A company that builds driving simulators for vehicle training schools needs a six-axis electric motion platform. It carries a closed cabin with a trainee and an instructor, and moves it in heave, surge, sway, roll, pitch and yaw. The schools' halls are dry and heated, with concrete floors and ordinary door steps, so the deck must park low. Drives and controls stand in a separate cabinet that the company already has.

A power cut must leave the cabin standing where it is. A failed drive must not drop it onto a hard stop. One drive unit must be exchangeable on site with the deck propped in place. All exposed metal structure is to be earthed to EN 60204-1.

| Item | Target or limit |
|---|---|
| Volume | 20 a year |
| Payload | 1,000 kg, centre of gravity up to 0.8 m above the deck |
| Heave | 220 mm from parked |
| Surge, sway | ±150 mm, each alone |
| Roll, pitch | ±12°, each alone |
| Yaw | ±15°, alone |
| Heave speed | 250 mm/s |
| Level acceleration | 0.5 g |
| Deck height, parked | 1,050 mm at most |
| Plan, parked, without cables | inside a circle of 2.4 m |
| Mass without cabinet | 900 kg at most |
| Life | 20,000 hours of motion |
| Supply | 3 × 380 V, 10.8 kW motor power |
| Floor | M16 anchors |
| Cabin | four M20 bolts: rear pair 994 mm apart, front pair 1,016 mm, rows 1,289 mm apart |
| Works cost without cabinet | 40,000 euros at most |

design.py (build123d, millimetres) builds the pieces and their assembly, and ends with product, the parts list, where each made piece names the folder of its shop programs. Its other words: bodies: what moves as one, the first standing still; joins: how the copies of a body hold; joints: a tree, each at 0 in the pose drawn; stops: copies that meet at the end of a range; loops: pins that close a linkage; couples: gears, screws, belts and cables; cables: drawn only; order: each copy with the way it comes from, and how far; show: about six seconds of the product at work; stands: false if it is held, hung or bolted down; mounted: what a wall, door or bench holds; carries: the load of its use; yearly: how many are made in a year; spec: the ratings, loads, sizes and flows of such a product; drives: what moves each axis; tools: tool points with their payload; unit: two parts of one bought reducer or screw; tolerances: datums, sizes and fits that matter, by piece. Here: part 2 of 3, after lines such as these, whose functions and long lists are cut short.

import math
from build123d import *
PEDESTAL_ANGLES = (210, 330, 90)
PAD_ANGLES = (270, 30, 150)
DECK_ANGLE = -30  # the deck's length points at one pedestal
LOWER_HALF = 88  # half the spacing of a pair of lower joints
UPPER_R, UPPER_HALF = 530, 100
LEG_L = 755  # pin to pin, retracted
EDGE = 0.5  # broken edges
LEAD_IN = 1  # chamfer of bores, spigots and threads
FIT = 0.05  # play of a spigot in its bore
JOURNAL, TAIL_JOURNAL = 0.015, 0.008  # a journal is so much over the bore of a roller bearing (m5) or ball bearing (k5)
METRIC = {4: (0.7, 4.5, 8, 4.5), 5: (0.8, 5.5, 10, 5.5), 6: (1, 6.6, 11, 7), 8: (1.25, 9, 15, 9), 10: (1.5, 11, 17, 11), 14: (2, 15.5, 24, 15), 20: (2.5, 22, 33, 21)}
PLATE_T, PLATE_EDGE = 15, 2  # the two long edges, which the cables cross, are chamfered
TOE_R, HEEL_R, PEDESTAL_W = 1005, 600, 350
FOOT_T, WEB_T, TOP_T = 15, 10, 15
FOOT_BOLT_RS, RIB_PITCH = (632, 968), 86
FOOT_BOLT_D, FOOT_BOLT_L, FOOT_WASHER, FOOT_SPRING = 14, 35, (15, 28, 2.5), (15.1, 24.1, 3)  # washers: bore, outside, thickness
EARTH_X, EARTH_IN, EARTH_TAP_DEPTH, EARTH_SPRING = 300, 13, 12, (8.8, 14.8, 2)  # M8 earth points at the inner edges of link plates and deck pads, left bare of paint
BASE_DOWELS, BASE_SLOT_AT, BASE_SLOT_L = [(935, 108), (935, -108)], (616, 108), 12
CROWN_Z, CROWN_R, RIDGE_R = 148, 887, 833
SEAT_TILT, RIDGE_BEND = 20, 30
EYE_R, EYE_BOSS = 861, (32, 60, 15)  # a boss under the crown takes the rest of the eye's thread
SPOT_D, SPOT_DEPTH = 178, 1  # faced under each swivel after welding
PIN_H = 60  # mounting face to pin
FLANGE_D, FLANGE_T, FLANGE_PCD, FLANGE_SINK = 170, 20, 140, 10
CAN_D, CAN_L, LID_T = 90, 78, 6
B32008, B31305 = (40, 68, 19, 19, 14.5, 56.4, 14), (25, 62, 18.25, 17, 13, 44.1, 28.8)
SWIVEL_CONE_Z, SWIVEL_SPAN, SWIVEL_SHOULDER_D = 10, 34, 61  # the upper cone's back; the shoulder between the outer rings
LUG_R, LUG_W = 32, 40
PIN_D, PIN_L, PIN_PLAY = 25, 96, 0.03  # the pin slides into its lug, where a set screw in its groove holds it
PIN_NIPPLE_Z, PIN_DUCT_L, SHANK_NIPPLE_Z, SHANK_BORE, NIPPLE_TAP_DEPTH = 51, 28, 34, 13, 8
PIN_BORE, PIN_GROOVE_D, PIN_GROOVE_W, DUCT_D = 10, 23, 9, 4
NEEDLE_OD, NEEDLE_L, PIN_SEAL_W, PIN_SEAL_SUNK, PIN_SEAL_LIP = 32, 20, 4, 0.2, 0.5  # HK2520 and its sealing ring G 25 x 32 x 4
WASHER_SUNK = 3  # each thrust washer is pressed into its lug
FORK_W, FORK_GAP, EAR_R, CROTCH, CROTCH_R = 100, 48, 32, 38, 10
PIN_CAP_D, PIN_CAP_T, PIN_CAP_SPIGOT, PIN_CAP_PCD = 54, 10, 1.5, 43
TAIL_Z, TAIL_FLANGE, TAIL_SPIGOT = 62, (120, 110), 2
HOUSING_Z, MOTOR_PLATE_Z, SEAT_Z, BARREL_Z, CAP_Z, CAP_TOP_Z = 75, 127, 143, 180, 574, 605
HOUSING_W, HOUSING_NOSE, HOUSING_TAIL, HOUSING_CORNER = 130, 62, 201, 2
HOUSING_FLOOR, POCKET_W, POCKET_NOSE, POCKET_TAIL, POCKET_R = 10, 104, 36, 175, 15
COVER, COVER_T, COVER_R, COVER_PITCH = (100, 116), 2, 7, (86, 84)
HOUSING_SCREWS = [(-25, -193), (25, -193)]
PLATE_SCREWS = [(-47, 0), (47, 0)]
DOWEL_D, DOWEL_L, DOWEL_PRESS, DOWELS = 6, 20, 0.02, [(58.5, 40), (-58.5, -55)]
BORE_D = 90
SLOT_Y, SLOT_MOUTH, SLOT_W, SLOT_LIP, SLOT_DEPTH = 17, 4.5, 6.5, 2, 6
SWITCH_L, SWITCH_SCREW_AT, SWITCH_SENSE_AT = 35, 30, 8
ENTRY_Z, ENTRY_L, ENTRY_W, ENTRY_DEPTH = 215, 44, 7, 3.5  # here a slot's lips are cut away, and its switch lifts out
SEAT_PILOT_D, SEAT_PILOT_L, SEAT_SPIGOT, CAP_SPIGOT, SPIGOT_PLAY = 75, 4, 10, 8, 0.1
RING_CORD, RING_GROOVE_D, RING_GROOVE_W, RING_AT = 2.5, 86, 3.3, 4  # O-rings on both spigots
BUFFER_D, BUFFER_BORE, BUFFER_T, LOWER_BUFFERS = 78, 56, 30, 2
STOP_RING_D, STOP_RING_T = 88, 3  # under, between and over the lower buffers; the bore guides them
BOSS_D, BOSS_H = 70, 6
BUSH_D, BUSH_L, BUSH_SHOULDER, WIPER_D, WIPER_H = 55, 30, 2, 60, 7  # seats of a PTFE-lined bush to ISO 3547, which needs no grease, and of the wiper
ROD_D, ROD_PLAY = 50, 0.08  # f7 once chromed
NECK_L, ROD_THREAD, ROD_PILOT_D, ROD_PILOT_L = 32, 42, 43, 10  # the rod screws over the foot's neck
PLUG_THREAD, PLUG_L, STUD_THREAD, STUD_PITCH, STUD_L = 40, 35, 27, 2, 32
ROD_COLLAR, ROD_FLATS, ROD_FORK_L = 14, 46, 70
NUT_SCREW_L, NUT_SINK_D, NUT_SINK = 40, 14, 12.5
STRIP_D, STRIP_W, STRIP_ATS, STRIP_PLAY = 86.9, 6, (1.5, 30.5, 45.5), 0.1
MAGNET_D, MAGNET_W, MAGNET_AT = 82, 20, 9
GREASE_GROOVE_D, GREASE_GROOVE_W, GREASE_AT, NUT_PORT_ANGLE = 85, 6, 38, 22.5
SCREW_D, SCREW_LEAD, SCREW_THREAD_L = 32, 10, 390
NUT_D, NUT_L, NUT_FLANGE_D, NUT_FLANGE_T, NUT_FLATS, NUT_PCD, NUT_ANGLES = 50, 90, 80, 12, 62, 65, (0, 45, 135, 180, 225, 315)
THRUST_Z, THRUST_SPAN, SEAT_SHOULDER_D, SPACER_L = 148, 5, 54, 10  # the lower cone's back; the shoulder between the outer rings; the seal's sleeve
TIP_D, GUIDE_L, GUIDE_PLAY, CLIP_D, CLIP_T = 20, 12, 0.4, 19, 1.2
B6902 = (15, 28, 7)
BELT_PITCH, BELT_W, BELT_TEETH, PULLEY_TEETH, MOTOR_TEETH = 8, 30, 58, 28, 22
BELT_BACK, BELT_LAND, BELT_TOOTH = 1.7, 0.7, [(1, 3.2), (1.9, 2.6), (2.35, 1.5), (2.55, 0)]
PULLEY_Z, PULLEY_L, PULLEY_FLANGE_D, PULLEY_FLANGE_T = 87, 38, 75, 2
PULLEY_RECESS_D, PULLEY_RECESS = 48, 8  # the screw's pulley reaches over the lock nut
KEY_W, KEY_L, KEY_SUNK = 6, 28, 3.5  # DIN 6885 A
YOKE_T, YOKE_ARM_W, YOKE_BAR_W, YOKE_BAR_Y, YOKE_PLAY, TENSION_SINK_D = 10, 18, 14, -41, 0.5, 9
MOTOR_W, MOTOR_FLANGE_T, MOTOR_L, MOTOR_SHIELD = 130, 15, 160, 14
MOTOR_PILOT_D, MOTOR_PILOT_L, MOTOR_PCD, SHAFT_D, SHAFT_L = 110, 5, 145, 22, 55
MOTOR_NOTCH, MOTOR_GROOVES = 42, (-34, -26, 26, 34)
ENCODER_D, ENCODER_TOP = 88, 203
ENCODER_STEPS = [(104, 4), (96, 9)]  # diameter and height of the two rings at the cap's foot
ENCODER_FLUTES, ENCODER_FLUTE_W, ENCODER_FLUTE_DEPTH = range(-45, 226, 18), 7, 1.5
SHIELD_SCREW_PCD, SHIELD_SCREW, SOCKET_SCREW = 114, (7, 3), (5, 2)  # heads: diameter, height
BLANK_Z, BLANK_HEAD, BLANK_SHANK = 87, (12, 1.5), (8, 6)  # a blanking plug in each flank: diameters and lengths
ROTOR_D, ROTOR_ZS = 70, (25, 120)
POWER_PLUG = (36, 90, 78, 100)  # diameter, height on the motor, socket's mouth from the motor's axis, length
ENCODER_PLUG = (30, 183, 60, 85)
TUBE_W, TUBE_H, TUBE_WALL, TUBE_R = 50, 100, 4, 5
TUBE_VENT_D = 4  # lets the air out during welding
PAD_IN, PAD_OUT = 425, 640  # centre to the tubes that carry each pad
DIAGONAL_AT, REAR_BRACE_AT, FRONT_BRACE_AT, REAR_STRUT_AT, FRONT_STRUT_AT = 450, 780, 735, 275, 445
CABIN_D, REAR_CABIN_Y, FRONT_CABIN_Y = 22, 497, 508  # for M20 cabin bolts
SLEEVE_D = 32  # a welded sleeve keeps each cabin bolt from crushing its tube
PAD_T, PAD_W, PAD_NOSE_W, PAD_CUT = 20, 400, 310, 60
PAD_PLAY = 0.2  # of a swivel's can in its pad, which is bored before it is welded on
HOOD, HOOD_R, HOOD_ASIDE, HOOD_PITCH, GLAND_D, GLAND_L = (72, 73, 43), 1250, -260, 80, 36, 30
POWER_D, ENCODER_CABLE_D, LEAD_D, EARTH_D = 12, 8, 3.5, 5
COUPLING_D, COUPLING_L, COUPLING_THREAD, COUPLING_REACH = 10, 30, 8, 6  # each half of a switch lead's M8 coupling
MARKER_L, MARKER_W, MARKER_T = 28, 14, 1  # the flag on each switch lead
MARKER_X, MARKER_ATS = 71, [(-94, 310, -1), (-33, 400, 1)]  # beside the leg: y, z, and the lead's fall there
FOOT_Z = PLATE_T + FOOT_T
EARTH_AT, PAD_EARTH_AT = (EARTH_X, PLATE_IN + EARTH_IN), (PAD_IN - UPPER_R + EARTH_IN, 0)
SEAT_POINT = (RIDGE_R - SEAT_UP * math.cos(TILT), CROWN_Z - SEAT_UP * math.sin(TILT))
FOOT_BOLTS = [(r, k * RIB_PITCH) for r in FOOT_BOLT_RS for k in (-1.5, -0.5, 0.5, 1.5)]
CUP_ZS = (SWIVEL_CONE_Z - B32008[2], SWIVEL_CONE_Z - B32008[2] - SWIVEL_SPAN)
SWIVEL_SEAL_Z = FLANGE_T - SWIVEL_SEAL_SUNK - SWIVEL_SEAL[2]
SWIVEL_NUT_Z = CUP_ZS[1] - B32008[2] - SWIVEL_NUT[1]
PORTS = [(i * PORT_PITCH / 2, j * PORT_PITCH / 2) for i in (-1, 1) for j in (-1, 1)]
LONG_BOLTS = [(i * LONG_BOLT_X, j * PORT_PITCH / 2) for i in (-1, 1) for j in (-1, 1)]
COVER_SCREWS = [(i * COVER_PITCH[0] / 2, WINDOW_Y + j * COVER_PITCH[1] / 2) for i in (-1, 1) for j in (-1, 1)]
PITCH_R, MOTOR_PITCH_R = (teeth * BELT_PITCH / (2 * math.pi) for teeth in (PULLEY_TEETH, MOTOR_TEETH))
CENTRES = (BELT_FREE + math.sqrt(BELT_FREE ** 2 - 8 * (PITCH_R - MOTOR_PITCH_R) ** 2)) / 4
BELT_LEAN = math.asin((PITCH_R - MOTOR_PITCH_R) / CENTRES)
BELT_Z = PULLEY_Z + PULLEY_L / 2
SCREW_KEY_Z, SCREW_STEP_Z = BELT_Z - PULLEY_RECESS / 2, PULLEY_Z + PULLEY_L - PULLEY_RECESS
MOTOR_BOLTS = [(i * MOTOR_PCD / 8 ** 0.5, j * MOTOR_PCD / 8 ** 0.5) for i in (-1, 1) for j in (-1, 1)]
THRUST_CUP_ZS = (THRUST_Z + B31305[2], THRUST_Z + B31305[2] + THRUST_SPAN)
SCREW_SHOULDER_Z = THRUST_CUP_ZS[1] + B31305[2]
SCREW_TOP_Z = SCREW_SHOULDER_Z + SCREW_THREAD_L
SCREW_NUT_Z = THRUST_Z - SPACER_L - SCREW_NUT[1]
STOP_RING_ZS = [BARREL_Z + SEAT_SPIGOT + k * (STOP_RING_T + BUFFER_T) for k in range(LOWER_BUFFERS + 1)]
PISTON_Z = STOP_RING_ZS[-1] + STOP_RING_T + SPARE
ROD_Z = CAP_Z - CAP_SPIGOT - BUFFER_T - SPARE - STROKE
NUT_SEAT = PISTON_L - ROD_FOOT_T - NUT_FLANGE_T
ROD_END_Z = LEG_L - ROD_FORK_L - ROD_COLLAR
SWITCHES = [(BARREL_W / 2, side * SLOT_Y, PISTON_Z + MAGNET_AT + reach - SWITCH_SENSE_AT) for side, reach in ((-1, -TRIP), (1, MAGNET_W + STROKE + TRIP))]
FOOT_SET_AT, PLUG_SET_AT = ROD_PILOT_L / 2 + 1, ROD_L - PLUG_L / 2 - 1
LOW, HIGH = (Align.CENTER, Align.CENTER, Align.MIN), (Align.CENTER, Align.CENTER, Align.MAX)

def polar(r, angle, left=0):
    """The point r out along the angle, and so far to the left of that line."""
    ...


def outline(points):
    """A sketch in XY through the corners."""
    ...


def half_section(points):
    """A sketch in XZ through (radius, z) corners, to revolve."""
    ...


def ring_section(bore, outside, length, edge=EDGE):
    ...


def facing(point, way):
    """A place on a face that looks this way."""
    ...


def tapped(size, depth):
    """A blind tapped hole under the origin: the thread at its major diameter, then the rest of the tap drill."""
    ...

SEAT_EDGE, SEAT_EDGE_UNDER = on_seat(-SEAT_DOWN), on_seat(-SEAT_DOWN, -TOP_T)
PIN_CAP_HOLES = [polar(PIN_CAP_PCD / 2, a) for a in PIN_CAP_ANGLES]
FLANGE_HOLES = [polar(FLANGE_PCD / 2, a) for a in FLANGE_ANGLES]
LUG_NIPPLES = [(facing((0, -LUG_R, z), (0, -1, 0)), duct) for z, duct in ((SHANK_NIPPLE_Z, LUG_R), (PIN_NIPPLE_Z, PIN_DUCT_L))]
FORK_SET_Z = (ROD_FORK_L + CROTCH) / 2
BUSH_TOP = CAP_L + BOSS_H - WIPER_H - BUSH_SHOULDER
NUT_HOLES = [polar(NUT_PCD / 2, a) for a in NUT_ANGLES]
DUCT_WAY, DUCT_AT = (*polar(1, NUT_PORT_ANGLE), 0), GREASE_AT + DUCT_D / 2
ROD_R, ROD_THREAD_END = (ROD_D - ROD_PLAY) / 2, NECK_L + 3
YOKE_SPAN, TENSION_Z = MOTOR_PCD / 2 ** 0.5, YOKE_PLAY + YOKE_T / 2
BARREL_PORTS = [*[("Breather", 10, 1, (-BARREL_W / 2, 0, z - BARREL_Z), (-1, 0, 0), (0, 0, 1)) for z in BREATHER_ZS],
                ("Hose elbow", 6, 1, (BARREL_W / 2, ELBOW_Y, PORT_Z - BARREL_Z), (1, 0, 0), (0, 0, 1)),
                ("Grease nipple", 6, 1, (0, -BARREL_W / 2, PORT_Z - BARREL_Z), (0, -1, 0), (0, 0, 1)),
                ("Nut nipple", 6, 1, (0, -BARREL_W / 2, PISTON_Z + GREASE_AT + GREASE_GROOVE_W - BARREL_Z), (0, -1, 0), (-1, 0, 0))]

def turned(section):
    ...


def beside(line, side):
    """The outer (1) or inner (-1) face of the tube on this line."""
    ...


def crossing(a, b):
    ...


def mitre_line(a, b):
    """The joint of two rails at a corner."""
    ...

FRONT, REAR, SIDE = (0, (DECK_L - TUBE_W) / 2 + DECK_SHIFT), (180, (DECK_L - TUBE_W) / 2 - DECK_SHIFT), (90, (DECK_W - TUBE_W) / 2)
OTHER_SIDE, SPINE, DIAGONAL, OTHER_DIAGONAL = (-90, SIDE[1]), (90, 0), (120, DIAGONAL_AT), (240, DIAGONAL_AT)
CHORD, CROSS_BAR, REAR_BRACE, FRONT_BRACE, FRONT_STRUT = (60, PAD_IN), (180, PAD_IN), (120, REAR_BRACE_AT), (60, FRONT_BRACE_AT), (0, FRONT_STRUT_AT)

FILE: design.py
TUBES = {  # its line, its two ends, and whether it has a twin across the deck
    "Side rail": (SIDE, mitre_line(SIDE, FRONT), mitre_line(SIDE, REAR), True),
    "Front rail": (FRONT, mitre_line(FRONT, OTHER_SIDE), mitre_line(FRONT, SIDE), False),
    "Rear rail": (REAR, mitre_line(REAR, SIDE), mitre_line(REAR, (270, SIDE[1])), False),
    "Diagonal": (DIAGONAL, beside(SIDE, -1), beside(REAR, -1), True),
    "Chord": (CHORD, beside(FRONT, -1), beside(DIAGONAL, -1), True),
    "Cross bar": (CROSS_BAR, beside(DIAGONAL, -1), beside(OTHER_DIAGONAL, -1), False),
    "Rear pad bar": ((180, PAD_OUT), beside(DIAGONAL, -1), beside(OTHER_DIAGONAL, -1), False),
    "Spine": (SPINE, beside(FRONT, -1), beside(CROSS_BAR, -1), False),
    "Spoke": ((-30, 0), beside(SPINE, 1), beside(CHORD, -1), True),
    "Rear brace": (REAR_BRACE, beside(SIDE, -1), beside(REAR, -1), True),
    "Front brace": (FRONT_BRACE, beside(FRONT, -1), beside(SIDE, -1), True),
    "Rear strut": ((210, REAR_STRUT_AT), beside(REAR_BRACE, -1), beside(DIAGONAL, 1), True),
    "Front strut": (FRONT_STRUT, beside(CHORD, 1), beside(FRONT_BRACE, -1), True),
    "Front pad bar": ((60, PAD_OUT), beside(FRONT_STRUT, -1), beside(SIDE, -1), True),
}
CABIN_HOLES = {"Rear brace": REAR_CABIN_Y, "Front brace": FRONT_CABIN_Y}
PAD_TAPS = [(x, side * UPPER_HALF + y) for side in (-1, 1) for x, y in FLANGE_HOLES]
PAD_HALF = [(PAD_IN - UPPER_R, PAD_W / 2), (PAD_OUT - UPPER_R + 15 - PAD_CUT, PAD_W / 2), (PAD_OUT - UPPER_R + 15, PAD_NOSE_W / 2)]


def tube_cuts(name):
    """Length on the axis, and the mitre at each end."""
    line, start, end, _ = TUBES[name]
    return math.dist(crossing(line, start), crossing(line, end)), *[(line[0] - face[0]) % 180 - 90 for face in (start, end)]


def cabin_hole(name):
    line, start, *_ = TUBES[name]
    return math.dist(crossing(line, start), crossing(line, (90, CABIN_HOLES[name])))


def make_tube(name):
    length, *mitres = tube_cuts(name)
    start, end = [TUBE_W * math.tan(math.radians(m)) for m in mitres]
    with BuildPart() as tube:
        with BuildSketch(Plane.YZ.offset(-2 * TUBE_W)):
            RectangleRounded(TUBE_W, TUBE_H, TUBE_R)
            RectangleRounded(TUBE_W - 2 * TUBE_WALL, TUBE_H - 2 * TUBE_WALL, TUBE_R - TUBE_WALL, mode=Mode.SUBTRACT)
        extrude(amount=length + 4 * TUBE_W)
        extrude(outline([(-start, -TUBE_W), (length - end, -TUBE_W), (length + end, TUBE_W), (start, TUBE_W)]), TUBE_H, both=True, mode=Mode.INTERSECT)
        with Locations(facing((length / 2, TUBE_W / 2, 0), (0, 1, 0))):
            Hole(TUBE_VENT_D / 2, 2 * TUBE_WALL)
        if name in CABIN_HOLES:
            with Locations((cabin_hole(name), 0)):
                Hole(SLEEVE_D / 2)
    return tube.part


def make_cabin_sleeve():
    with BuildPart() as sleeve:
        Cylinder(SLEEVE_D / 2, TUBE_H)
        Hole(CABIN_D / 2)
    return sleeve.part


def make_deck_pad():
    with BuildPart() as pad:
        extrude(outline([*[(x, -y) for x, y in PAD_HALF], *PAD_HALF[::-1]]), PAD_T, dir=(0, 0, 1))
        with Locations(*[Pos(0, side * UPPER_HALF) * Rot(180, 0, 0) for side in (-1, 1)]):
            CounterSinkHole((CAN_D + PAD_PLAY) / 2, (CAN_D + PAD_PLAY) / 2 + LEAD_IN, counter_sink_angle=90)
        with Locations(*PAD_TAPS):
            Hole(10 / 2)
        with Locations(Pos(*PAD_EARTH_AT) * Rot(180, 0, 0)):
            add(tapped(8, EARTH_TAP_DEPTH), mode=Mode.SUBTRACT)
    return pad.part


# ================================================================ bought parts
def make_cap_screw(size, length):
    """ISO 4762."""
    head, key = {4: (7, 3), 5: (8.5, 4), 6: (10, 5), 8: (13, 6), 10: (16, 8)}[size]
    with BuildPart() as screw:
        revolve(half_section([(0, -length), (size / 2, -length, min(0.6, 0.12 * size)), (size / 2, 0), (head / 2, 0), (head / 2, size, size / 10), (0, size)]), Axis.Z)
        with BuildSketch(Plane.XY.offset(size)):
            RegularPolygon(key / 2, 6, major_radius=False)
        extrude(amount=-0.55 * size, mode=Mode.SUBTRACT)
    return screw.part


def make_set_screw(size, length):
    """ISO 4026."""
    with BuildPart() as screw:
        revolve(half_section([(0, -length), (size / 2, -length, min(0.6, 0.12 * size)), (size / 2, 0), (0, 0)]), Axis.Z)
        with BuildSketch():
            RegularPolygon(size / 4, 6, major_radius=False)
        extrude(amount=-min(0.6 * size, length / 2), mode=Mode.SUBTRACT)
    return screw.part


def hexagon(flats, height):
    """A hexagon with its corners turned off, on z = 0."""
    with BuildPart() as head:
        with BuildSketch():
            RegularPolygon(flats / 2, 6, major_radius=False)
        extrude(amount=height)
        revolve(half_section([(0, 0), (0.6 * flats, 0, 0.1 * flats), (0.6 * flats, height, 0.1 * flats), (0, height)]), Axis.Z, mode=Mode.INTERSECT)
    return head.part


def make_foot_bolt():
    with BuildPart() as bolt:
        revolve(half_section([(0, -FOOT_BOLT_L), (FOOT_BOLT_D / 2, -FOOT_BOLT_L, 0.6), (FOOT_BOLT_D / 2, 0), (0, 0)]), Axis.Z)
        add(hexagon(21, 8.8))
    return bolt.part


def make_spring_washer(bore, outside, thickness):
    """DIN 127 B, pressed flat."""
    with BuildPart() as washer:
        Cylinder(outside / 2, thickness, align=LOW)
        Hole(bore / 2)
        with Locations(Location((outside / 2, 0, thickness / 2), (30, 0, 0))):
            Box(outside / 2, 0.6, 4 * thickness, mode=Mode.SUBTRACT)
    return washer.part


TAG_RING, TAG_BARREL, TAG_SLEEVE, TAG_NECK = (8.4, 15, 1), (3.6, 5.6, 6.2), (5.66, 6.7, 13.5), 13.7  # bore, outside, length; the screw's axis to the sleeve


def make_earth_tag():
    """A crimp ring terminal; its wire leaves along +x."""
    with BuildPart() as tag:
        with BuildSketch():
            Circle(TAG_RING[1] / 2)
            Rectangle(TAG_NECK - 0.2, 0.85 * TAG_BARREL[1], align=(Align.MIN, Align.CENTER))
            Circle(TAG_RING[0] / 2, mode=Mode.SUBTRACT)
        extrude(amount=TAG_RING[2])
        with Locations(facing((TAG_NECK - 0.8, 0, TAG_BARREL[1] / 2), (1, 0, 0))):
            add(make_ring(*TAG_BARREL))
    return tag.part


def make_earth_tag_sleeve():
    with BuildPart() as sleeve:
        with Locations(facing((TAG_NECK, 0, TAG_BARREL[1] / 2), (1, 0, 0))):
            add(make_ring(*TAG_SLEEVE))
    return sleeve.part


def make_ring(bore, outside, length):
    return turned([p[:2] for p in ring_section(bore, outside, length)])


def make_dowel(d, length):
    return turned([(0, 0), (d / 2, 0, d / 10), (d / 2, length, d / 10), (0, length)])


EYE_BOLT_D = 20  # thread, major diameter
EYE_BOLT_PITCH = 2.5  # thread pitch
EYE_BOLT_L = 30  # thread length below the collar
EYE_BOLT_COLLAR = 40  # collar diameter
EYE_BOLT_E = 14  # collar height
EYE_BOLT_OUTER = 72  # ring, outer diameter
EYE_BOLT_INNER = 40  # ring, inner diameter
EYE_BOLT_H = 71  # from the seat to the ring's top


def make_eye_bolt_bolt():
    wire = (EYE_BOLT_OUTER - EYE_BOLT_INNER) / 2
    middle = EYE_BOLT_H - EYE_BOLT_OUTER / 2
    with BuildPart() as bolt:
        Cylinder(EYE_BOLT_D / 2, EYE_BOLT_L, align=(Align.CENTER, Align.CENTER, Align.MAX))
        chamfer(bolt.faces().sort_by(Axis.Z)[0].edges(), EYE_BOLT_PITCH * 0.6)
        # the collar rises as a cone into the ring
        Cylinder(EYE_BOLT_COLLAR / 2, 0.45 * EYE_BOLT_E, align=(Align.CENTER, Align.CENTER, Align.MIN))
        with Locations((0, 0, 0.45 * EYE_BOLT_E)):
            Cone(0.49 * EYE_BOLT_COLLAR, 0.28 * wire, 0.55 * EYE_BOLT_E, align=(Align.CENTER, Align.CENTER, Align.MIN))
        with Locations(Location((0, 0, middle), (90, 0, 0))):
            Torus(EYE_BOLT_OUTER / 2 - wire / 2, wire / 2)
    return bolt.part


def make_taper_cup(bearing):
    _, outside, _, _, width, raceway, angle = bearing
    return turned([(raceway / 2, 0), (outside / 2, 0, EDGE), (outside / 2, width), (raceway / 2 + width * math.tan(math.radians(angle)), width)])


def make_taper_cone(bearing):
    bore, _, total, width, cup_width, raceway, angle = bearing
    rollers = [(raceway / 2 - 0.02 + z * math.tan(math.radians(angle)), z) for z in (total - width + 1, cup_width - 1)]
    ribs = [(rollers[0][0] - 5, total - width), (rollers[1][0] - 4, total)]
    return turned([(bore / 2, total - width), ribs[0], (ribs[0][0], rollers[0][1] + 1), *rollers, (ribs[1][0], rollers[1][1] + 1), ribs[1], (bore / 2, total, LEAD_IN)])


def make_needle_cup():
    lip, race = PIN_D / 2 + 0.5, NEEDLE_OD / 2 - 1
    return turned([(lip, 0), (NEEDLE_OD / 2, 0, EDGE), (NEEDLE_OD / 2, NEEDLE_L, EDGE), (lip, NEEDLE_L), (lip, NEEDLE_L - 1), (race, NEEDLE_L - 1), (race, 1), (lip, 1)])


def make_needles():
    return turned([(PIN_D / 2, 1.1), (NEEDLE_OD / 2 - 1.02, 1.1), (NEEDLE_OD / 2 - 1.02, NEEDLE_L - 1.1), (PIN_D / 2, NEEDLE_L - 1.1)])


def make_shaft_seal(shaft, outside, width, dust_lip):
    """Its closed back lies on z = 0, and its lip points to the open side."""
    r, room = shaft / 2, (outside - shaft) / 2
    case = [(0.93, 0), (1, 0.1), (1, 0.9), (0.93, 1), (0.76, 1), (0.72, 0.95), (0.72, 0.28)]
    lips = [(0.3, 0.28), (0.25, 0.42), (0.36, 0.8), (0.3, 0.95), (0.23, 0.95), (0, 0.72), (0.2, 0.28), *[(0, 0.1), (0, 0.04)] * dust_lip, (0.22, 0)]
    return turned([*[(r + a * room, b * width) for a, b in case], *[(r + a * width, b * width) for a, b in lips]])


def make_pin_seal():
    """Its lip lies at z = 0, toward the thrust washer, and is drawn free: the pin stretches it."""
    r, outside = PIN_D / 2 - PIN_SEAL_LIP, NEEDLE_OD / 2
    return turned([(r, 0.5), (r + 0.7, 0.5), (outside - 1.5, PIN_SEAL_W - 1.5), (outside - 1.5, 0), (outside, 0, EDGE), (outside, PIN_SEAL_W), (r + 1.2, PIN_SEAL_W)])


def make_rod_bush():
    return turned(ring_section(ROD_D, BUSH_D, BUSH_L))


def make_wiper():
    return turned([(ROD_R + 1, 0), (WIPER_D / 2, 0, EDGE), (WIPER_D / 2, WIPER_H), (ROD_R + 2.5, WIPER_H), (ROD_R + 0.6, WIPER_H + 3), (ROD_R, WIPER_H + 3), (ROD_R + 1, WIPER_H - 2)])


def make_o_ring():
    with BuildPart() as ring:
        Torus((RING_GROOVE_D + BORE_D) / 4, RING_CORD / 2)
    return ring.part


def make_lock_nut(size, outside, height):
    with BuildPart() as nut:
        revolve(half_section([(size / 2, 0), (outside / 2, 0, EDGE), (outside / 2, height - 2), (outside / 2 - 3, height), (size / 2, height)]), Axis.Z)
        with PolarLocations(outside / 2, 4):
            Box(4, 5, 2 * height, mode=Mode.SUBTRACT)
    return nut.part


def make_circlip():
    """DIN 471 for a shaft of 20."""
    with BuildPart() as clip:
        with BuildSketch():
            with Locations((-0.6, 0)):
                Circle(CLIP_D / 2 + 2)
            with Locations((CLIP_D / 2 + 1.5, 0)):
                RectangleRounded(5, 10, 1.5)
            Circle(CLIP_D / 2, mode=Mode.SUBTRACT)
            Rectangle(CLIP_D, 1.5, align=(Align.MIN, Align.CENTER), mode=Mode.SUBTRACT)
            with Locations((CLIP_D / 2 + 1.9, -2.8), (CLIP_D / 2 + 1.9, 2.8)):
                Circle(1, mode=Mode.SUBTRACT)
        extrude(amount=CLIP_T)
    return clip.part


def key_plane(z):
    """The floor of a keyway on the +x side of a shaft of 22."""
    return Plane((SHAFT_D / 2 - KEY_SUNK, 0, z), x_dir=(0, 0, 1), z_dir=(1, 0, 0))


def make_key():
    with BuildPart() as key:
        with BuildSketch():
            SlotOverall(KEY_L, KEY_W)
        extrude(amount=KEY_W)
    return key.part


def make_ball_screw():
    """Its z is the leg's; the supplier machines the ends."""
    floor, clip = HOUSING_Z + HOUSING_FLOOR, SCREW_TOP_Z + GUIDE_L
    with BuildPart() as screw:
        revolve(half_section([(0, floor - B6902[2]), ((B6902[0] + TAIL_JOURNAL) / 2, floor - B6902[2], EDGE), ((B6902[0] + TAIL_JOURNAL) / 2, floor),
                              (SHAFT_D / 2, floor, 1.5), (SHAFT_D / 2, SCREW_STEP_Z), (B31305[0] / 2, SCREW_STEP_Z, EDGE),
                              (B31305[0] / 2, THRUST_Z), ((B31305[0] + JOURNAL) / 2, THRUST_Z + 1), ((B31305[0] + JOURNAL) / 2, SCREW_SHOULDER_Z),
                              (SCREW_D / 2, SCREW_SHOULDER_Z), (SCREW_D / 2, SCREW_TOP_Z, LEAD_IN), (TIP_D / 2, SCREW_TOP_Z), (TIP_D / 2, clip), (CLIP_D / 2, clip),
                              (CLIP_D / 2, clip + CLIP_T + 0.1), (TIP_D / 2, clip + CLIP_T + 0.1), (TIP_D / 2, clip + 5, EDGE), (0, clip + 5)]), Axis.Z)
        with BuildSketch(key_plane(SCREW_KEY_Z)):
            SlotOverall(KEY_L, KEY_W)
        extrude(amount=KEY_W, mode=Mode.SUBTRACT)
    return screw.part


def make_ball_nut():
    """The flange stands on z = 0, and the body hangs from it."""
    bore, end = SCREW_D / 2 + 0.2, NUT_FLANGE_T - NUT_L
    with BuildPart() as nut:
        revolve(half_section([(bore, end), ((NUT_D - FIT) / 2, end, 0.8), ((NUT_D - FIT) / 2, 0), (NUT_FLANGE_D / 2, 0), (NUT_FLANGE_D / 2, NUT_FLANGE_T), (bore, NUT_FLANGE_T)]), Axis.Z)
        Box(2 * NUT_FLANGE_D, NUT_FLATS, 2 * NUT_L, mode=Mode.INTERSECT)
        with Locations(*NUT_HOLES):
            Hole(METRIC[8][1] / 2)
        with Locations(facing((*polar(NUT_FLANGE_D / 2, NUT_PORT_ANGLE), NUT_FLANGE_T / 2), DUCT_WAY)):  # the grease port, and its way to the balls
            CounterBoreHole(DUCT_D / 2, 6 / 2, NIPPLE_TAP_DEPTH, NUT_FLANGE_D / 2)
    return nut.part

def make_pulley(teeth, flanged, recess=0):
    """Keyway and set screw lie toward +x, under a groove."""
    tip = teeth * BELT_PITCH / (2 * math.pi) - BELT_LAND
    with BuildSketch() as groove:
        Polygon((0.3, 2.85), (-3.6, 2.6), (-3.6, -2.6), (0.3, -2.85), align=None)
        fillet(groove.vertices().sort_by(Axis.X)[:2], 2.3)
    with BuildPart() as pulley:
        with BuildSketch():
            Circle(tip)
            with PolarLocations(tip, teeth):
                add(groove.sketch, mode=Mode.SUBTRACT)
        extrude(amount=PULLEY_L / 2, both=True)
        if flanged:
            with Locations(*[(0, 0, side * (PULLEY_L - PULLEY_FLANGE_T) / 2) for side in (-1, 1)]):
                Cylinder(PULLEY_FLANGE_D / 2, PULLEY_FLANGE_T)
        else:  # a lead-in for the belt
            revolve(half_section([(tip - 2, -PULLEY_L / 2), (tip + 1, -PULLEY_L / 2), (tip + 1, 3 - PULLEY_L / 2)]), Axis.Z, mode=Mode.SUBTRACT)
        Hole(SHAFT_D / 2)
        if recess:
            with Locations((0, 0, PULLEY_L / 2)):
                Hole(PULLEY_RECESS_D / 2, recess)
        Box(SHAFT_D / 2 + 2.8, KEY_W, PULLEY_L, align=(Align.MIN, Align.CENTER, Align.CENTER), mode=Mode.SUBTRACT)
        with Locations(facing((tip, 0, -recess / 2), (1, 0, 0))):
            Hole(5 / 2, tip)
    return pulley.part


def on_belt(s, out):
    """The point s along the pitch line, anticlockwise from the far side of the screw's pulley, and so far outside that line."""
    length, wrap, run = BELT_TEETH * BELT_PITCH, (math.pi / 2 + BELT_LEAN) * PITCH_R, CENTRES * math.cos(BELT_LEAN)
    s %= length
    if s > length / 2:
        x, y = on_belt(length - s, out)
        return -x, y
    if s < wrap:
        return polar(PITCH_R + out, 90 + math.degrees(s / PITCH_R))
    if s < wrap + run:
        return polar(PITCH_R + out, 180 + math.degrees(BELT_LEAN), s - wrap)
    x, y = polar(MOTOR_PITCH_R + out, 270 - math.degrees((length / 2 - s) / MOTOR_PITCH_R))
    return x, y - CENTRES


def make_belt():
    tooth = [*[(-u, depth) for u, depth in BELT_TOOTH[::-1]], *BELT_TOOTH]
    (x1, y1), (x2, y2) = [polar(r + BELT_BACK, -math.degrees(BELT_LEAN)) for r in (PITCH_R, MOTOR_PITCH_R)]
    with BuildPart() as belt:
        with BuildSketch():
            with BuildLine():
                large = ThreePointArc((x1, y1), (0, PITCH_R + BELT_BACK), (-x1, y1))
                small = ThreePointArc((-x2, y2 - CENTRES), (0, -CENTRES - MOTOR_PITCH_R - BELT_BACK), (x2, y2 - CENTRES))
                Line(large @ 1, small @ 0)
                Line(small @ 1, large @ 0)
            make_face()
            Polygon(*[on_belt(k * BELT_PITCH + u, -BELT_LAND - depth) for k in range(BELT_TEETH) for u, depth in tooth], align=None, mode=Mode.SUBTRACT)
        extrude(amount=BELT_W / 2, both=True)
    return belt.part


def rotor_section(play):
    shaft, core = SHAFT_D / 2 + play, ROTOR_D / 2 + 5 * play
    return [(0, -SHAFT_L), (shaft, -SHAFT_L, LEAD_IN), (shaft, ROTOR_ZS[0] - play), (core, ROTOR_ZS[0] - play), (core, ROTOR_ZS[1] + play), (shaft, ROTOR_ZS[1] + play), (shaft, MOTOR_L + play), (0, MOTOR_L + play)]


MOTOR_BLANKS = [facing((side * MOTOR_W / 2, 0, BLANK_Z), (side, 0, 0)) for side in (-1, 1)]


def make_motor_case():
    """The flange seats on z = 0; both sockets look toward -y."""
    with BuildPart() as case:
        with BuildSketch() as flange:
            Rectangle(MOTOR_W, MOTOR_W)
            chamfer(flange.vertices(), 7)
            with Locations(*MOTOR_BOLTS):
                Circle(METRIC[8][1] / 2, mode=Mode.SUBTRACT)
        extrude(amount=MOTOR_FLANGE_T)
        Cylinder(MOTOR_PILOT_D / 2, MOTOR_PILOT_L, align=HIGH)
        with BuildSketch(Plane.XY.offset(MOTOR_FLANGE_T)):
            RectangleRounded(MOTOR_W, MOTOR_W, 4)
            with GridLocations(2 * MOTOR_NOTCH + 40, 2 * MOTOR_NOTCH + 40, 2, 2):
                RectangleRounded(40, 40, 9, mode=Mode.SUBTRACT)
        extrude(amount=MOTOR_L - MOTOR_FLANGE_T)
        chamfer(case.faces().sort_by(Axis.Z)[-1].edges(), 2)
        with BuildSketch(Plane.XY.offset(MOTOR_FLANGE_T + 6)):  # cooling grooves
            with PolarLocations(MOTOR_W / 2, 4), Locations(*[(0, y) for y in MOTOR_GROOVES]):
                Rectangle(6, 4)
        extrude(amount=MOTOR_L - MOTOR_SHIELD - MOTOR_FLANGE_T - 8, mode=Mode.SUBTRACT)
        with BuildSketch(Plane.XY.offset(MOTOR_L - MOTOR_SHIELD)):  # seam of the end shield
            Rectangle(MOTOR_W + 2, MOTOR_W + 2)
            Rectangle(MOTOR_W - 2, MOTOR_W - 2, mode=Mode.SUBTRACT)
        extrude(amount=1, mode=Mode.SUBTRACT)
        revolve(half_section([(0, MOTOR_L), (ENCODER_D / 2, MOTOR_L), (ENCODER_D / 2, ENCODER_TOP, 3), (0, ENCODER_TOP)]), Axis.Z)
        with BuildSketch(Plane.XY.offset(MOTOR_L)):  # flutes of the encoder's cap
            with Locations(*[Rot(0, 0, a) * Pos(ENCODER_D / 2, 0) for a in ENCODER_FLUTES]):
                Rectangle(2 * ENCODER_FLUTE_DEPTH, ENCODER_FLUTE_W)
        extrude(amount=ENCODER_TOP - MOTOR_L, mode=Mode.SUBTRACT)
        with Locations((0, 0, MOTOR_L)):
            for diameter, height in ENCODER_STEPS:
                Cylinder(diameter / 2, height, align=LOW)
            with PolarLocations(SHIELD_SCREW_PCD / 2, 4, 45):
                Cylinder(SHIELD_SCREW[0] / 2, SHIELD_SCREW[1], align=LOW)
        for diameter, z, mouth, _ in (POWER_PLUG, ENCODER_PLUG):
            with Locations(facing((0, 6 - mouth, z), (0, -1, 0))):
                Box(diameter + 2, diameter + 2, mouth - 6, align=HIGH)
                Cylinder(diameter / 2 - 4, 16, align=LOW)
                with GridLocations(diameter - 6, diameter - 6, 2, 2):
                    Cylinder(SOCKET_SCREW[0] / 2, SOCKET_SCREW[1], align=LOW)
        with Locations(*MOTOR_BLANKS):
            Hole(BLANK_SHANK[0] / 2, BLANK_SHANK[1] + 2)
        revolve(half_section(rotor_section(0.1)), Axis.Z, mode=Mode.SUBTRACT)
    return case.part


def make_blanking_plug():
    (head, height), (shank, length) = BLANK_HEAD, BLANK_SHANK
    return turned([(0, -length), (shank / 2, -length, EDGE), (shank / 2, 0), (head / 2, 0), (head / 2, height, EDGE), (0, height)])


def make_motor_rotor():
    with BuildPart() as rotor:
        revolve(half_section(rotor_section(0)), Axis.Z)
        with BuildSketch(key_plane(BELT_Z - SEAT_Z)):
            SlotOverall(KEY_L, KEY_W)
        extrude(amount=KEY_W, mode=Mode.SUBTRACT)
    return rotor.part


def make_plug(plug):
    """A keyed round metal plug: coupling nut, shell, gland nut and cable clamp."""
    r, length = plug[0] / 2, plug[3]
    steps = [(0, 0), (0, 0.18), (3, 0.18), (3, 0.26), (1, 0.26), (1, 0.36), (3.5, 0.36), (3.5, 0.48), (1, 0.48), (1, 0.62), (5, 0.62), (5, 0.78), (r / 2, 0.78), (r / 2 + 1, 1)]
    with BuildPart() as shell:
        revolve(half_section([(0, 10), (r - 4, 10), (r - 4, 0), *[(r - less, share * length) for less, share in steps], (0, length)]), Axis.Z)
        with Locations((0, 0, 0.72 * length)):
            Box(2 * r + 2, 12, 9)
            with GridLocations(2 * r - 5, 0, 2, 1):  # the clamp's two screws
                Cylinder(SOCKET_SCREW[0] / 2, 12 + 2 * SOCKET_SCREW[1], rotation=(90, 0, 0))
    return shell.part


def make_coupling(male):
    """One moulded half of an M8 coupling. It meets the other on z = 0, and its lead leaves along +z."""
    r, reach = COUPLING_D / 2, -COUPLING_REACH if male else COUPLING_REACH + 1
    return turned([(0, reach), (COUPLING_THREAD / 2, reach), (COUPLING_THREAD / 2, 0), (r, 0), (r, 2 * COUPLING_L / 3), (LEAD_D / 2 + 1, COUPLING_L), (0, COUPLING_L)])


MARKERS = [Plane((MARKER_X, y, z), x_dir=(0, -fall, 1), z_dir=(0, -1, -fall)).location for y, z, fall in MARKER_ATS]


def make_lead_marker():
    """A flag that is wrapped round its lead, which runs along z."""
    with BuildPart() as marker:
        with BuildSketch():
            Circle(LEAD_D / 2 + MARKER_T)
            Rectangle(MARKER_L, MARKER_T, align=(Align.MIN, Align.CENTER))
            Circle(LEAD_D / 2, mode=Mode.SUBTRACT)
        extrude(amount=MARKER_W / 2, both=True)
    return marker.part


def make_limit_switch():
    """It lies in a slot of the barrel, whose face is x = 0."""
    with BuildPart() as switch:
        with BuildSketch():
            with Locations((-(SLOT_DEPTH + SLOT_LIP) / 2, 0)):
                RectangleRounded(SLOT_DEPTH - SLOT_LIP, SLOT_W - 0.2, 1)
            with Locations((-1, 0)):
                Rectangle(4, SLOT_MOUTH - 0.2)
        extrude(amount=SWITCH_L)
        with Locations(facing((0, 0, SWITCH_SCREW_AT), (1, 0, 0))):
            Hole(2.5 / 2)
    return switch.part


def make_breather():
    with BuildPart() as breather:
        Cylinder(10 / 2, 7, align=HIGH)
        add(hexagon(14, 6))
        with Locations((0, 0, 6)):
            Cone(6, 4.5, 7, align=LOW)  # sintered filter
        Cylinder(2.5, 14, mode=Mode.SUBTRACT)
    return breather.part


NIPPLE_THREAD_L, NIPPLE_HEAD_D, NIPPLE_HEAD_L = 5.5, 6.5, 7.5
# DIN 71412, M6: the hexagon's flats and height; the head's lean, the height of its axis, and the way along that axis to its foot
NIPPLE_A, NIPPLE_C = (7, 3, 0, 2, 1), (9, 12.5, 90, 8, 4.5)


def make_grease_nipple(flats, body, lean, height, foot):
    """An angled head points to +x."""
    bead, top = NIPPLE_HEAD_D / 2, foot + NIPPLE_HEAD_L
    head = turned([(0, 0), (3, 0), (3, foot), (2.45, foot + 1.4), (2.45, foot + 2.8), (bead, foot + 3.8), (bead, foot + 4.9), (1.6, top), (0, top)])
    with BuildPart() as nipple:
        Cylinder(6 / 2, NIPPLE_THREAD_L, align=HIGH)
        chamfer(nipple.edges().group_by(Axis.Z)[0], 0.6)
        with BuildSketch():
            RegularPolygon(flats / 2, 6, major_radius=False, rotation=30)
        extrude(amount=body)
        with Locations(Location((0, 0, height), (0, lean, 0))):
            add(head)
        with Locations((0, 0, height)):
            Cylinder(1.25, NIPPLE_THREAD_L + height, align=HIGH, mode=Mode.SUBTRACT)
    return nipple.part


ELBOW_H, ELBOW_REACH, ELBOW_BORE, HOSE_D = 13, 21, 3.5, 6


def make_elbow():
    """The hose goes in from +x."""
    with BuildPart() as elbow:
        Cylinder(6 / 2, 5, align=HIGH)
        add(hexagon(10, 4))
        with Locations((0, 0, 4)):
            Cylinder(6.4, ELBOW_H + 2.4, align=LOW)
        with Locations(Location((0, 0, ELBOW_H), (0, 90, 0))):
            Cylinder(6.2, ELBOW_REACH - 2.5, align=LOW)
            Cylinder(5, ELBOW_REACH, align=LOW)
            with Locations((0, 0, -ELBOW_BORE)):
                Cylinder(HOSE_D / 2 + 0.1, ELBOW_REACH + ELBOW_BORE, align=LOW, mode=Mode.SUBTRACT)
        with Locations((0, 0, -5)):
            Cylinder(ELBOW_BORE / 2, ELBOW_H + 5, align=LOW, mode=Mode.SUBTRACT)
    return elbow.part


def make_cabinet_plug():
    """The gland looks toward -x."""
    with BuildPart() as hood:
        Box(*HOOD, align=(Align.MIN, Align.CENTER, Align.MIN))
        fillet(hood.edges().filter_by(Axis.X), 6)
        chamfer(hood.faces().sort_by(Axis.X)[0].edges(), 3)
        with Locations(facing((0, 0, HOOD[2] / 2), (-1, 0, 0))):
            add(hexagon(GLAND_D, 8))
            Cylinder(GLAND_D / 2 - 1, GLAND_L, align=LOW)
    return hood.part


# ================================================================ where each copy stands, what it moves with, and how it goes in
PLACES, BODIES, JOINS = {}, {"base": []}, []
UP, DOWN, FLIP = (0, 0, 1), (0, 0, -1), Rot(180, 0, 0)


def copy(piece, body, place):
    PLACES.setdefault(piece, []).append(place)
    name = f"{piece}-{len(PLACES[piece])}"
    BODIES.setdefault(body, []).append(name)
    return name


def point(frame, *at):
    return (frame * Pos(*at)).position


def way(frame, along):
    return (frame * Pos(*along)).position - frame.position


def put(names, frame, along, travel):
    return {"put": [names] if isinstance(names, str) else list(names), "from": way(frame, along), "travel": travel}


def wound(*names):
    return {"put": list(names), "in_place": "wound"}


def group(name, steps, frame, along, travel):
    return [{"group": name, "steps": steps}, put("@" + name, frame, along, travel)]


def join(a, b, how):
    JOINS.append([a, b, how])
    return a


def screws(piece, body, frame, points, travel):
    """Screws whose heads bear on the frame's XY plane."""
    return put([copy(piece, body, frame * Pos(x, y)) for x, y in points], frame, UP, travel)


def taper_bearing(piece, housing, shaft, fixed, turning, place):
    """One bearing, which goes in from its open side."""
    return put([join(copy(piece + " cup", fixed, place), housing, "press"), join(copy(piece + " cone", turning, place), shaft, "press")], place, UP, 80)


def pedestal(angle):
    """Welded from inside through the foot's window and from outside (MIG fillets), ground flush and painted.
    The foot's underside and the plates under it are left bare, which earths the pedestal."""
    frame = Rot(0, 0, angle)
    upright = lambda y: frame * Plane.XZ.offset(-y - WEB_T / 2).location
    across = lambda r: frame * Pos(r, 0, FOOT_Z) * Plane.YZ.location
    foot = copy("Pedestal foot", "base", frame * Pos(0, 0, PLATE_T))
    walls = [copy("Outer wall", "base", across(CROWN_R - WEB_T)), copy("Inner wall", "base", across(SEAT_EDGE_UNDER[0]))]
    cheeks = [copy("Pedestal cheek", "base", upright(side * (PEDESTAL_W - WEB_T) / 2)) for side in (-1, 1)]
    top = copy("Pedestal top", "base", seat_frame(angle))
    boss = join(copy("Eye boss", "base", frame * Pos(EYE_R, 0, CROWN_Z - TOP_T - EYE_BOSS[2])), top, "weld")
    ribs = [[copy(piece, "base", upright(k * RIB_PITCH)) for k in (-1, 0, 1)] for piece in ("Outer rib", "Inner rib")]
    JOINS.extend([a, b, "weld"] for a in (foot, top) for b in (*walls, *cheeks))
    JOINS.extend([a, b, "weld"] for a in walls for b in cheeks)
    JOINS.extend([rib, b, "weld"] for wall, row in zip(walls, ribs) for rib in row for b in (wall, foot))
    steps = [put(foot, frame, UP, 50), put(walls, frame, UP, 50), put(cheeks, frame, UP, 150), *group(f"top {angle}", [put(top, frame, UP, 50), put(boss, frame, DOWN, 50)], frame, UP, 50),
             put(ribs[0], frame, (1, 0, 0), 130), put(ribs[1], frame, (-1, 0, 0), 80)]
    stack = [("Foot washer", 0), ("Foot spring washer", FOOT_WASHER[2]), ("Foot bolt", FOOT_WASHER[2] + FOOT_SPRING[2])]
    plate = lambda y: f"Link plate-{PAD_ANGLES.index((angle + math.copysign(60, y)) % 360) + 1}"
    dowels = [join(copy("Base dowel", "base", frame * Pos(x, y)), plate(y), "press") for x, y in (*BASE_DOWELS, BASE_SLOT_AT)]
    return [*group(f"pedestal {angle}", steps, frame, UP, 100), put(dowels, frame, UP, 150),
            *[screws(piece, "base", frame * Pos(0, 0, FOOT_Z + z), FOOT_BOLTS, 150) for piece, z in stack],
            put(copy("Eye bolt", "base", frame * Pos(EYE_R, 0, CROWN_Z) * Rot(0, 0, 90)), frame, UP, 50)]


def seat_frame(angle):
    return Rot(0, 0, angle) * Pos(SEAT_POINT[0], 0, SEAT_POINT[1]) * Rot(0, -SEAT_TILT, 0)


def deck():
    """MIG welded in a jig and ground flush. The pads go on last: each is finished, bolted by its swivels' holes to the jig's machined posts, and stitch-welded along its outer edges, clear of the threads.
    The six joint centres are then measured, and entered in the controller."""
    frame = Rot(0, 0, DECK_ANGLE) * Pos(0, 0, DECK_Z - TUBE_H / 2)
    steps, lying = [], []
    for piece, (line, start, end, twin) in TUBES.items():
        place = Pos(*crossing(line, start)) * Rot(0, 0, line[0] + 90)
        for side, turn in ((1, Location()), (-1, FLIP))[:1 + twin]:
            name = copy(piece, "deck", frame * turn * place)
            lying.append((name, *[Vector(crossing(line, face)[0], side * crossing(line, face)[1]) for face in (start, end)]))
            steps.append(put(name, frame, UP, 120))
            if piece in CABIN_HOLES:
                steps.append(put(join(copy("Cabin sleeve", "deck", frame * turn * place * Pos(cabin_hole(piece), 0)), name, "weld"), frame, UP, 120))
    for k, (name, *ends) in enumerate(lying):  # each tube is welded to those that its ends meet
        JOINS.extend([name, other, "weld"] for other, a, b in lying[:k] if min(Edge.make_line(a, b).distance_to(end) for end in ends) < TUBE_W / 2 + 1)
    for angle, bars in zip(PAD_ANGLES, (("Chord-2", "Front pad bar-2"), ("Chord-1", "Front pad bar-1"), ("Cross bar-1", "Rear pad bar-1"))):
        pad = copy("Deck pad", "deck", Rot(0, 0, angle) * Pos(UPPER_R, 0, PAD_Z))
        JOINS.extend([pad, bar, "weld"] for bar in bars)
        steps.append(put(pad, frame, DOWN, 50))
    return steps


def swivel(name, fixed, mount, pin_axis):
    """A swivel, built aside and bolted down. Its lug is the body of that name."""
    frame = Plane(mount.position, x_dir=pin_axis, z_dir=way(mount, UP)).location
    housing, lug = copy("Swivel housing", fixed, mount), copy("Swivel lug", name, frame)
    washers = [put(join(copy("Thrust washer", name, end * Pos(0, 0, LUG_W / 2 - WASHER_SUNK)), lug, "press"), end, UP, 15) for end in ears(frame * Pos(0, 0, PIN_H))]
    lug_steps = [put(lug, mount, UP, 50), *washers, *[put(copy("Grease nipple", name, frame * place), frame * place, UP, 15) for place, _ in LUG_NIPPLES]]
    steps = [put(housing, mount, UP, 50),
             taper_bearing("Swivel bearing", housing, lug, fixed, name, mount * Pos(0, 0, CUP_ZS[0])),
             put(copy("Swivel sleeve", name, frame * Pos(0, 0, SWIVEL_CONE_Z)), mount, UP, 20),
             put(join(copy("Swivel seal", fixed, mount * Pos(0, 0, SWIVEL_SEAL_Z)), housing, "press"), mount, UP, 20),
             *group(f"head of {name}", lug_steps, mount, UP, 120),
             taper_bearing("Swivel bearing", housing, lug, fixed, name, mount * Pos(0, 0, CUP_ZS[1]) * FLIP),
             put(copy("Swivel lock nut", name, frame * Pos(0, 0, SWIVEL_NUT_Z)), mount, DOWN, 30),
             put(copy("Swivel lid", fixed, mount * Pos(0, 0, -CAN_L)), mount, DOWN, 20)]
    return frame, [*group(name, steps, mount, UP, 100), screws("Flange screw", fixed, mount * Pos(0, 0, FLANGE_T - FLANGE_SINK), FLANGE_HOLES, 50)]


def ears(frame):
    return [frame * Rot(0, side * 90, 0) for side in (1, -1)]


def needled_fork(piece, body, lug_body, frame):
    """A fork whose seals and needle bearings are pressed in on the bench."""
    name = copy(piece, body, frame)
    steps = [put(name, frame, UP, 50)]
    for end in ears(frame):
        seal, seat = [end * Pos(0, 0, FORK_GAP / 2 + PIN_SEAL_SUNK + z) for z in (0, PIN_SEAL_W)]
        steps += [put(join(copy("Pin seal", body, seal), name, "press"), end, UP, 30),
                  put([join(copy("Needle cup", body, seat), name, "press"), copy("Needles", lug_body, seat)], end, UP, 30)]
    return group(f"fork on {lug_body}", steps, frame, DOWN, 45)


def pin_joint(lug_frame, lug_body, fork_body, frame):
    """Pins a fork, whose frame is given, to its lug; a mandrel holds the pin by its bore.
    With the deck propped and its four plugs undone, a leg comes out by its two pins, and its belt is changed on the bench."""
    ends = ears(frame)
    steps = [put(copy("Joint pin", lug_body, ends[0]), ends[0], UP, 105),
             put(copy("Pin set screw", lug_body, lug_frame * facing((0, PIN_GROOVE_D / 2 + 16, PIN_H), (0, 1, 0))), lug_frame, (0, 1, 0), 25)]
    for end in ends:
        steps += [put(copy("Pin cap", fork_body, end * Pos(0, 0, FORK_W / 2)), end, UP, 15),
                  screws("Pin cap screw", fork_body, end * Pos(0, 0, FORK_W / 2 + PIN_CAP_T - METRIC[4][3]), PIN_CAP_HOLES, 20)]
    return steps


def keyed(piece, body, shaft, key_z):
    """A pulley with its key and set screw."""
    return [put(copy("Key", body, shaft * key_plane(key_z).location), shaft, (1, 0, 0), 15),
            put(copy(piece, body, shaft * Pos(0, 0, BELT_Z)), shaft, DOWN, 60),
            put(copy("Pulley set screw", body, shaft * facing((SHAFT_D / 2 - KEY_SUNK + KEY_W + 10, 0, key_z), (1, 0, 0))), shaft, (1, 0, 0), 30)]


def cylinder(k, leg, ram):
    """One folded-back cylinder: leg is the frame of its barrel, ram that of its rod."""
    barrel, rod, screw, rotor = (f"{body} {k}" for body in ("barrel", "rod", "screw", "rotor"))
    at, on_rod = lambda z: leg * Pos(0, 0, z), lambda z: ram * Pos(0, 0, z)
    spindle = copy("Ball screw", screw, leg)
    spindle_steps = [
        put([spindle, copy("Ball nut", rod, on_rod(PISTON_Z + NUT_SEAT))], leg, UP, 50),
        put(copy("Piston", rod, on_rod(PISTON_Z)), leg, DOWN, 260),
        put(copy("Rod foot", rod, on_rod(ROD_Z)), leg, UP, 300),
        screws("Nut screw", rod, on_rod(PISTON_Z + NUT_SINK) * FLIP, NUT_HOLES, 50),
        # the strips are cut from the roll and laid once round their grooves
        wound(*[copy("Guide strip", rod, on_rod(PISTON_Z + z + 0.1)) for z in STRIP_ATS], copy("Magnet strip", rod, on_rod(PISTON_Z + MAGNET_AT + 0.1))),
        put(copy("Tip guide", screw, at(SCREW_TOP_Z)), leg, UP, 40),
        put(join(copy("Circlip", screw, at(SCREW_TOP_Z + GUIDE_L)), spindle, "snap"), leg, UP, 15),
        put(copy("Rod", rod, on_rod(ROD_Z)), leg, UP, 290),
        put(copy("Piston set screw", rod, ram * facing((-(ROD_PILOT_D - FIT) / 2 - 5, 0, ROD_Z + FOOT_SET_AT), (-1, 0, 0))), ram, (-1, 0, 0), 30)]
    cap = copy("Front cap", barrel, at(CAP_Z))
    cap_steps = [
        put(cap, leg, UP, 50),
        put(join(copy("Rod bush", barrel, at(CAP_Z + BUSH_TOP - BUSH_L)), cap, "press"), leg, DOWN, 50),
        put(join(copy("Wiper", barrel, at(CAP_TOP_Z + BOSS_H - WIPER_H)), cap, "press"), leg, UP, 20),
        put(copy("O-ring", barrel, at(CAP_Z - RING_AT)), leg, DOWN, 20),
        put(join(copy("Buffer", barrel, at(CAP_Z - CAP_SPIGOT - BUFFER_T)), cap, "glue"), leg, DOWN, 30)]
    seat, tube = copy("Bearing seat", barrel, at(SEAT_Z)), copy("Barrel", barrel, at(BARREL_Z))
    plate, housing = copy("Motor plate", barrel, at(MOTOR_PLATE_Z)), copy("Belt housing", barrel, at(HOUSING_Z))
    stack = [seat]  # stop rings and lower buffers, each glued to the one under it
    for piece, z in [layer for z in STOP_RING_ZS for layer in (("Stop ring", z), ("Buffer", z + STOP_RING_T))][:-1]:
        stack.append(join(copy(piece, barrel, at(z)), stack[-1], "glue"))
    motor = leg * Pos(0, -CENTRES, 0)
    shaft = motor * Rot(0, 0, 180 / MOTOR_TEETH)
    case, flanks = copy("Motor case", barrel, motor * Pos(0, 0, SEAT_Z)), [motor * Pos(0, 0, SEAT_Z) * place for place in MOTOR_BLANKS]
    motor_steps = [put([case, copy("Motor rotor", rotor, shaft * Pos(0, 0, SEAT_Z))], leg, UP, 50), *keyed("Motor pulley", rotor, shaft, BELT_Z),
                   *[put(join(copy("Blanking plug", barrel, flank), case, "press"), flank, UP, 10) for flank in flanks]]
    tail_bearing = at(HOUSING_Z + HOUSING_FLOOR - B6902[2])
    fittings = [(piece, barrel, leg * Plane(Vector(p) + (0, 0, BARREL_Z), x_dir=points, z_dir=looks).location) for piece, _, _, p, looks, points in BARREL_PORTS]
    _, _, nut_nipple = fittings.pop()  # it overhangs the motor, and goes in after it
    fittings += [("Hose elbow", rod, ram * Plane((0, -ROD_FLATS / 2, ROD_END_Z + ROD_COLLAR / 2), x_dir=(1, 0, 0), z_dir=(0, -1, 0)).location)]
    return [
        put(seat, leg, UP, 50),
        taper_bearing("Thrust bearing", seat, spindle, barrel, screw, at(THRUST_CUP_ZS[1])),
        put(copy("O-ring", barrel, at(BARREL_Z + RING_AT)), leg, UP, 20),
        *[put(layer, leg, UP, 20) for layer in stack[1:]],
        *group(f"spindle {k}", spindle_steps, leg, UP, 200),
        taper_bearing("Thrust bearing", seat, spindle, barrel, screw, at(THRUST_CUP_ZS[0]) * FLIP),
        put(join(copy("Shaft seal", barrel, at(SEAT_Z - SEAT_PILOT_L)), seat, "press"), leg, DOWN, 80),
        put(copy("Seal sleeve", screw, at(THRUST_Z - SPACER_L)), leg, DOWN, 80),
        put(copy("Screw lock nut", screw, at(SCREW_NUT_Z)), leg, DOWN, 70),
        put(tube, leg, UP, 500),
        screws("Seat screw", barrel, at(SEAT_Z + METRIC[10][3]) * FLIP, PORTS, 70),
        *group(f"cap {k}", cap_steps, leg, UP, 130),
        screws("Cap screw", barrel, at(CAP_TOP_Z - METRIC[10][3]), PORTS, 60),
        *[{"put": [copy("Limit switch", barrel, leg * Pos(x, y, z))], "path": [way(leg, (0, 0, ENTRY_Z - SWITCH_L / 2 - z)), way(leg, (15, 0, 0))]} for x, y, z in SWITCHES],
        put([copy("Switch screw", barrel, leg * facing((x, y, z + SWITCH_SCREW_AT), (1, 0, 0))) for x, y, z in SWITCHES], leg, (1, 0, 0), 12),
        put(copy("Rod end", rod, on_rod(ROD_END_Z)), leg, UP, 60),
        put(copy("Rod set screw", rod, ram * facing((-PLUG_THREAD / 2 - 5, 0, ROD_Z + PLUG_SET_AT), (-1, 0, 0))), ram, (-1, 0, 0), 15),
        *needled_fork("Rod fork", rod, f"upper lug {k}", on_rod(LEG_L) * FLIP),
        put(copy("Fork set screw", rod, ram * facing((0, -STUD_THREAD / 2 - 16, LEG_L - FORK_SET_Z), (0, -1, 0))), ram, (0, -1, 0), 30),
        *[put(copy(piece, body, place), place, UP, 20) for piece, body, place in fittings],
        put(plate, leg, DOWN, 80),
        screws("Plate screw", barrel, at(MOTOR_PLATE_Z + METRIC[6][3]) * FLIP, PLATE_SCREWS, 40),
        put(copy("Motor yoke", barrel, motor * Pos(0, 0, MOTOR_PLATE_Z + YOKE_PLAY)), leg, DOWN, 20),
        screws("Tension screw", barrel, leg * facing((0, METRIC[5][3] - HOUSING_TAIL, MOTOR_PLATE_Z + TENSION_Z), (0, -1, 0)), [(0, 0)], 40),
        *keyed("Pulley", screw, leg, SCREW_KEY_Z),
        # The slack belt is looped over the screw's pulley. The motor's plain pulley drops into the loop with the yoke slid forward, and the tension screw draws it back.
        wound(copy("Belt", barrel, at(BELT_Z))),
        *group(f"motor {k}", motor_steps, leg, UP, 70),
        screws("Motor screw", barrel, motor * Pos(0, 0, SEAT_Z + MOTOR_FLANGE_T), MOTOR_BOLTS, 200),
        {"put": [copy("Nut nipple", barrel, nut_nipple)], "path": [way(nut_nipple, (0, 0, NIPPLE_TAP_DEPTH)), way(nut_nipple, (100, 0, 0))]},
        put([join(copy("Pulley bearing inner", screw, tail_bearing), spindle, "press"), copy("Pulley bearing outer", barrel, tail_bearing)], leg, DOWN, 20),
        put([join(copy("Dowel", barrel, leg * Pos(x, y, MOTOR_PLATE_Z - DOWEL_L / 2)), plate, "press") for x, y in DOWELS], leg, DOWN, 20),
        put(housing, leg, DOWN, 60),
        screws("Housing screw", barrel, at(HOUSING_Z + METRIC[6][3]) * Rot(0, 180, 0), HOUSING_SCREWS, 70),
        put(copy("Belt cover", barrel, at(HOUSING_Z - COVER_T)), leg, DOWN, 20),
        screws("Cover screw", barrel, at(HOUSING_Z - COVER_T) * Rot(0, 180, 0), COVER_SCREWS, 20),
        *needled_fork("Tail fork", barrel, f"lower lug {k}", leg),
        screws("Long bolt", barrel, at(TAIL_Z) * FLIP, LONG_BOLTS, 120),
        put([copy("Lead marker", barrel, leg * place) for place in MARKERS], leg, (1, 0, 0), 20)]


LOWER_MOUNTS = [seat_frame(a) * Pos(0, side * LOWER_HALF, -SPOT_DEPTH) for a in PEDESTAL_ANGLES for side in (-1, 1)]
LOWER_PINS = [point(mount, 0, 0, PIN_H) for mount in LOWER_MOUNTS]
UPPER_PLAN = [Rot(0, 0, a + side * 60) * Pos(UPPER_R, -side * UPPER_HALF) for a in PEDESTAL_ANGLES for side in (-1, 1)]
UPPER_PIN_Z = LOWER_PINS[0].Z + math.sqrt(LEG_L ** 2 - math.dist(tuple(LOWER_PINS[0])[:2], tuple(UPPER_PLAN[0].position)[:2]) ** 2)
PAD_Z = UPPER_PIN_Z + PIN_H
DECK_Z = PAD_Z + PAD_T + TUBE_H
UPPER_MOUNTS = [plan * Pos(0, 0, PAD_Z) * FLIP for plan in UPPER_PLAN]
UPPER_PINS = [point(mount, 0, 0, PIN_H) for mount in UPPER_MOUNTS]
LEGS = [Plane(a, x_dir=way(mount, UP).cross(b - a), z_dir=b - a).location for mount, a, b in zip(LOWER_MOUNTS, LOWER_PINS, UPPER_PINS)]
RAMS = [Plane(a, x_dir=Vector(UP).cross(b - a), z_dir=b - a).location for a, b in zip(LOWER_PINS, UPPER_PINS)]
NUMBERS = range(1, 7)
WORLD, OUTLET = Location(), Rot(0, 0, PAD_ANGLES[2])  # the cables leave over the rear left plate

ORDER = [put([copy("Link plate", "base", Rot(0, 0, a - 90)) for a in PAD_ANGLES], WORLD, UP, 50)]
for a in PEDESTAL_ANGLES:
    ORDER += pedestal(a)
deck_steps, upper_pins = deck(), []
lower = [swivel(f"lower lug {k}", "base", mount, way(leg, (1, 0, 0))) for k, mount, leg in zip(NUMBERS, LOWER_MOUNTS, LEGS)]
ORDER += [step for _, steps in lower for step in steps]
for k, leg, ram, mount, (lug, _) in zip(NUMBERS, LEGS, RAMS, UPPER_MOUNTS, lower):
    ORDER += group(f"cylinder {k}", cylinder(k, leg, ram), leg, (0, 1, 0.5), 200)
    ORDER += pin_joint(lug, f"lower lug {k}", f"barrel {k}", leg)
    lug, steps = swivel(f"upper lug {k}", "deck", mount, way(ram, (1, 0, 0)))
    deck_steps += steps
    upper_pins += pin_joint(lug, f"upper lug {k}", f"rod {k}", ram * Pos(0, 0, LEG_L))

ORDER += [*group("deck", deck_steps, WORLD, UP, 150), *upper_pins]
COUPLINGS = [facing((ENCODER_PLUG[0] / 2 + COUPLING_D, -CENTRES - ENCODER_PLUG[2] - ENCODER_PLUG[3], SEAT_Z + ENCODER_PLUG[1] + side * (COUPLING_D + 1) / 2), (0, 1, 0)) for side in (-1, 1)]
for k, leg in zip(NUMBERS, LEGS):
    ORDER += [put([copy("Switch plug", f"barrel {k}", leg * place) for place in COUPLINGS], leg, (1, 0, 0), 20),
              put([copy("Switch socket", f"barrel {k}", leg * place * FLIP) for place in COUPLINGS], leg, (0, -1, 0), 20)]
    sockets = [(piece, leg * facing((0, -CENTRES - mouth, SEAT_Z + z), (0, -1, 0))) for piece, (_, z, mouth, _) in (("Power plug", POWER_PLUG), ("Encoder plug", ENCODER_PLUG))]
    ORDER.append(put([copy(piece, f"barrel {k}", place) for piece, place in sockets], leg, (0, -1, 0), 20))
LANES = dict(zip((6, 4, 5, 2, 3, 1), (-2.5, -1.5, -0.5, 0.5, 1.5, 2.5)))
ORDER.append(put([copy("Cabinet plug", "base", OUTLET * Pos(HOOD_R, HOOD_ASIDE + LANES[k] * HOOD_PITCH)) for k in NUMBERS], WORLD, UP, 60))
EARTH_POINTS = [*[("base", Rot(0, 0, a - 90) * Pos(*EARTH_AT, PLATE_T) * Rot(0, 0, -90)) for a in PAD_ANGLES], ("deck", OUTLET * Pos(UPPER_R, 0, PAD_Z) * Pos(*PAD_EARTH_AT) * Rot(0, 180, 0))]
EARTH_LANES = (0, 2, 3, 1)
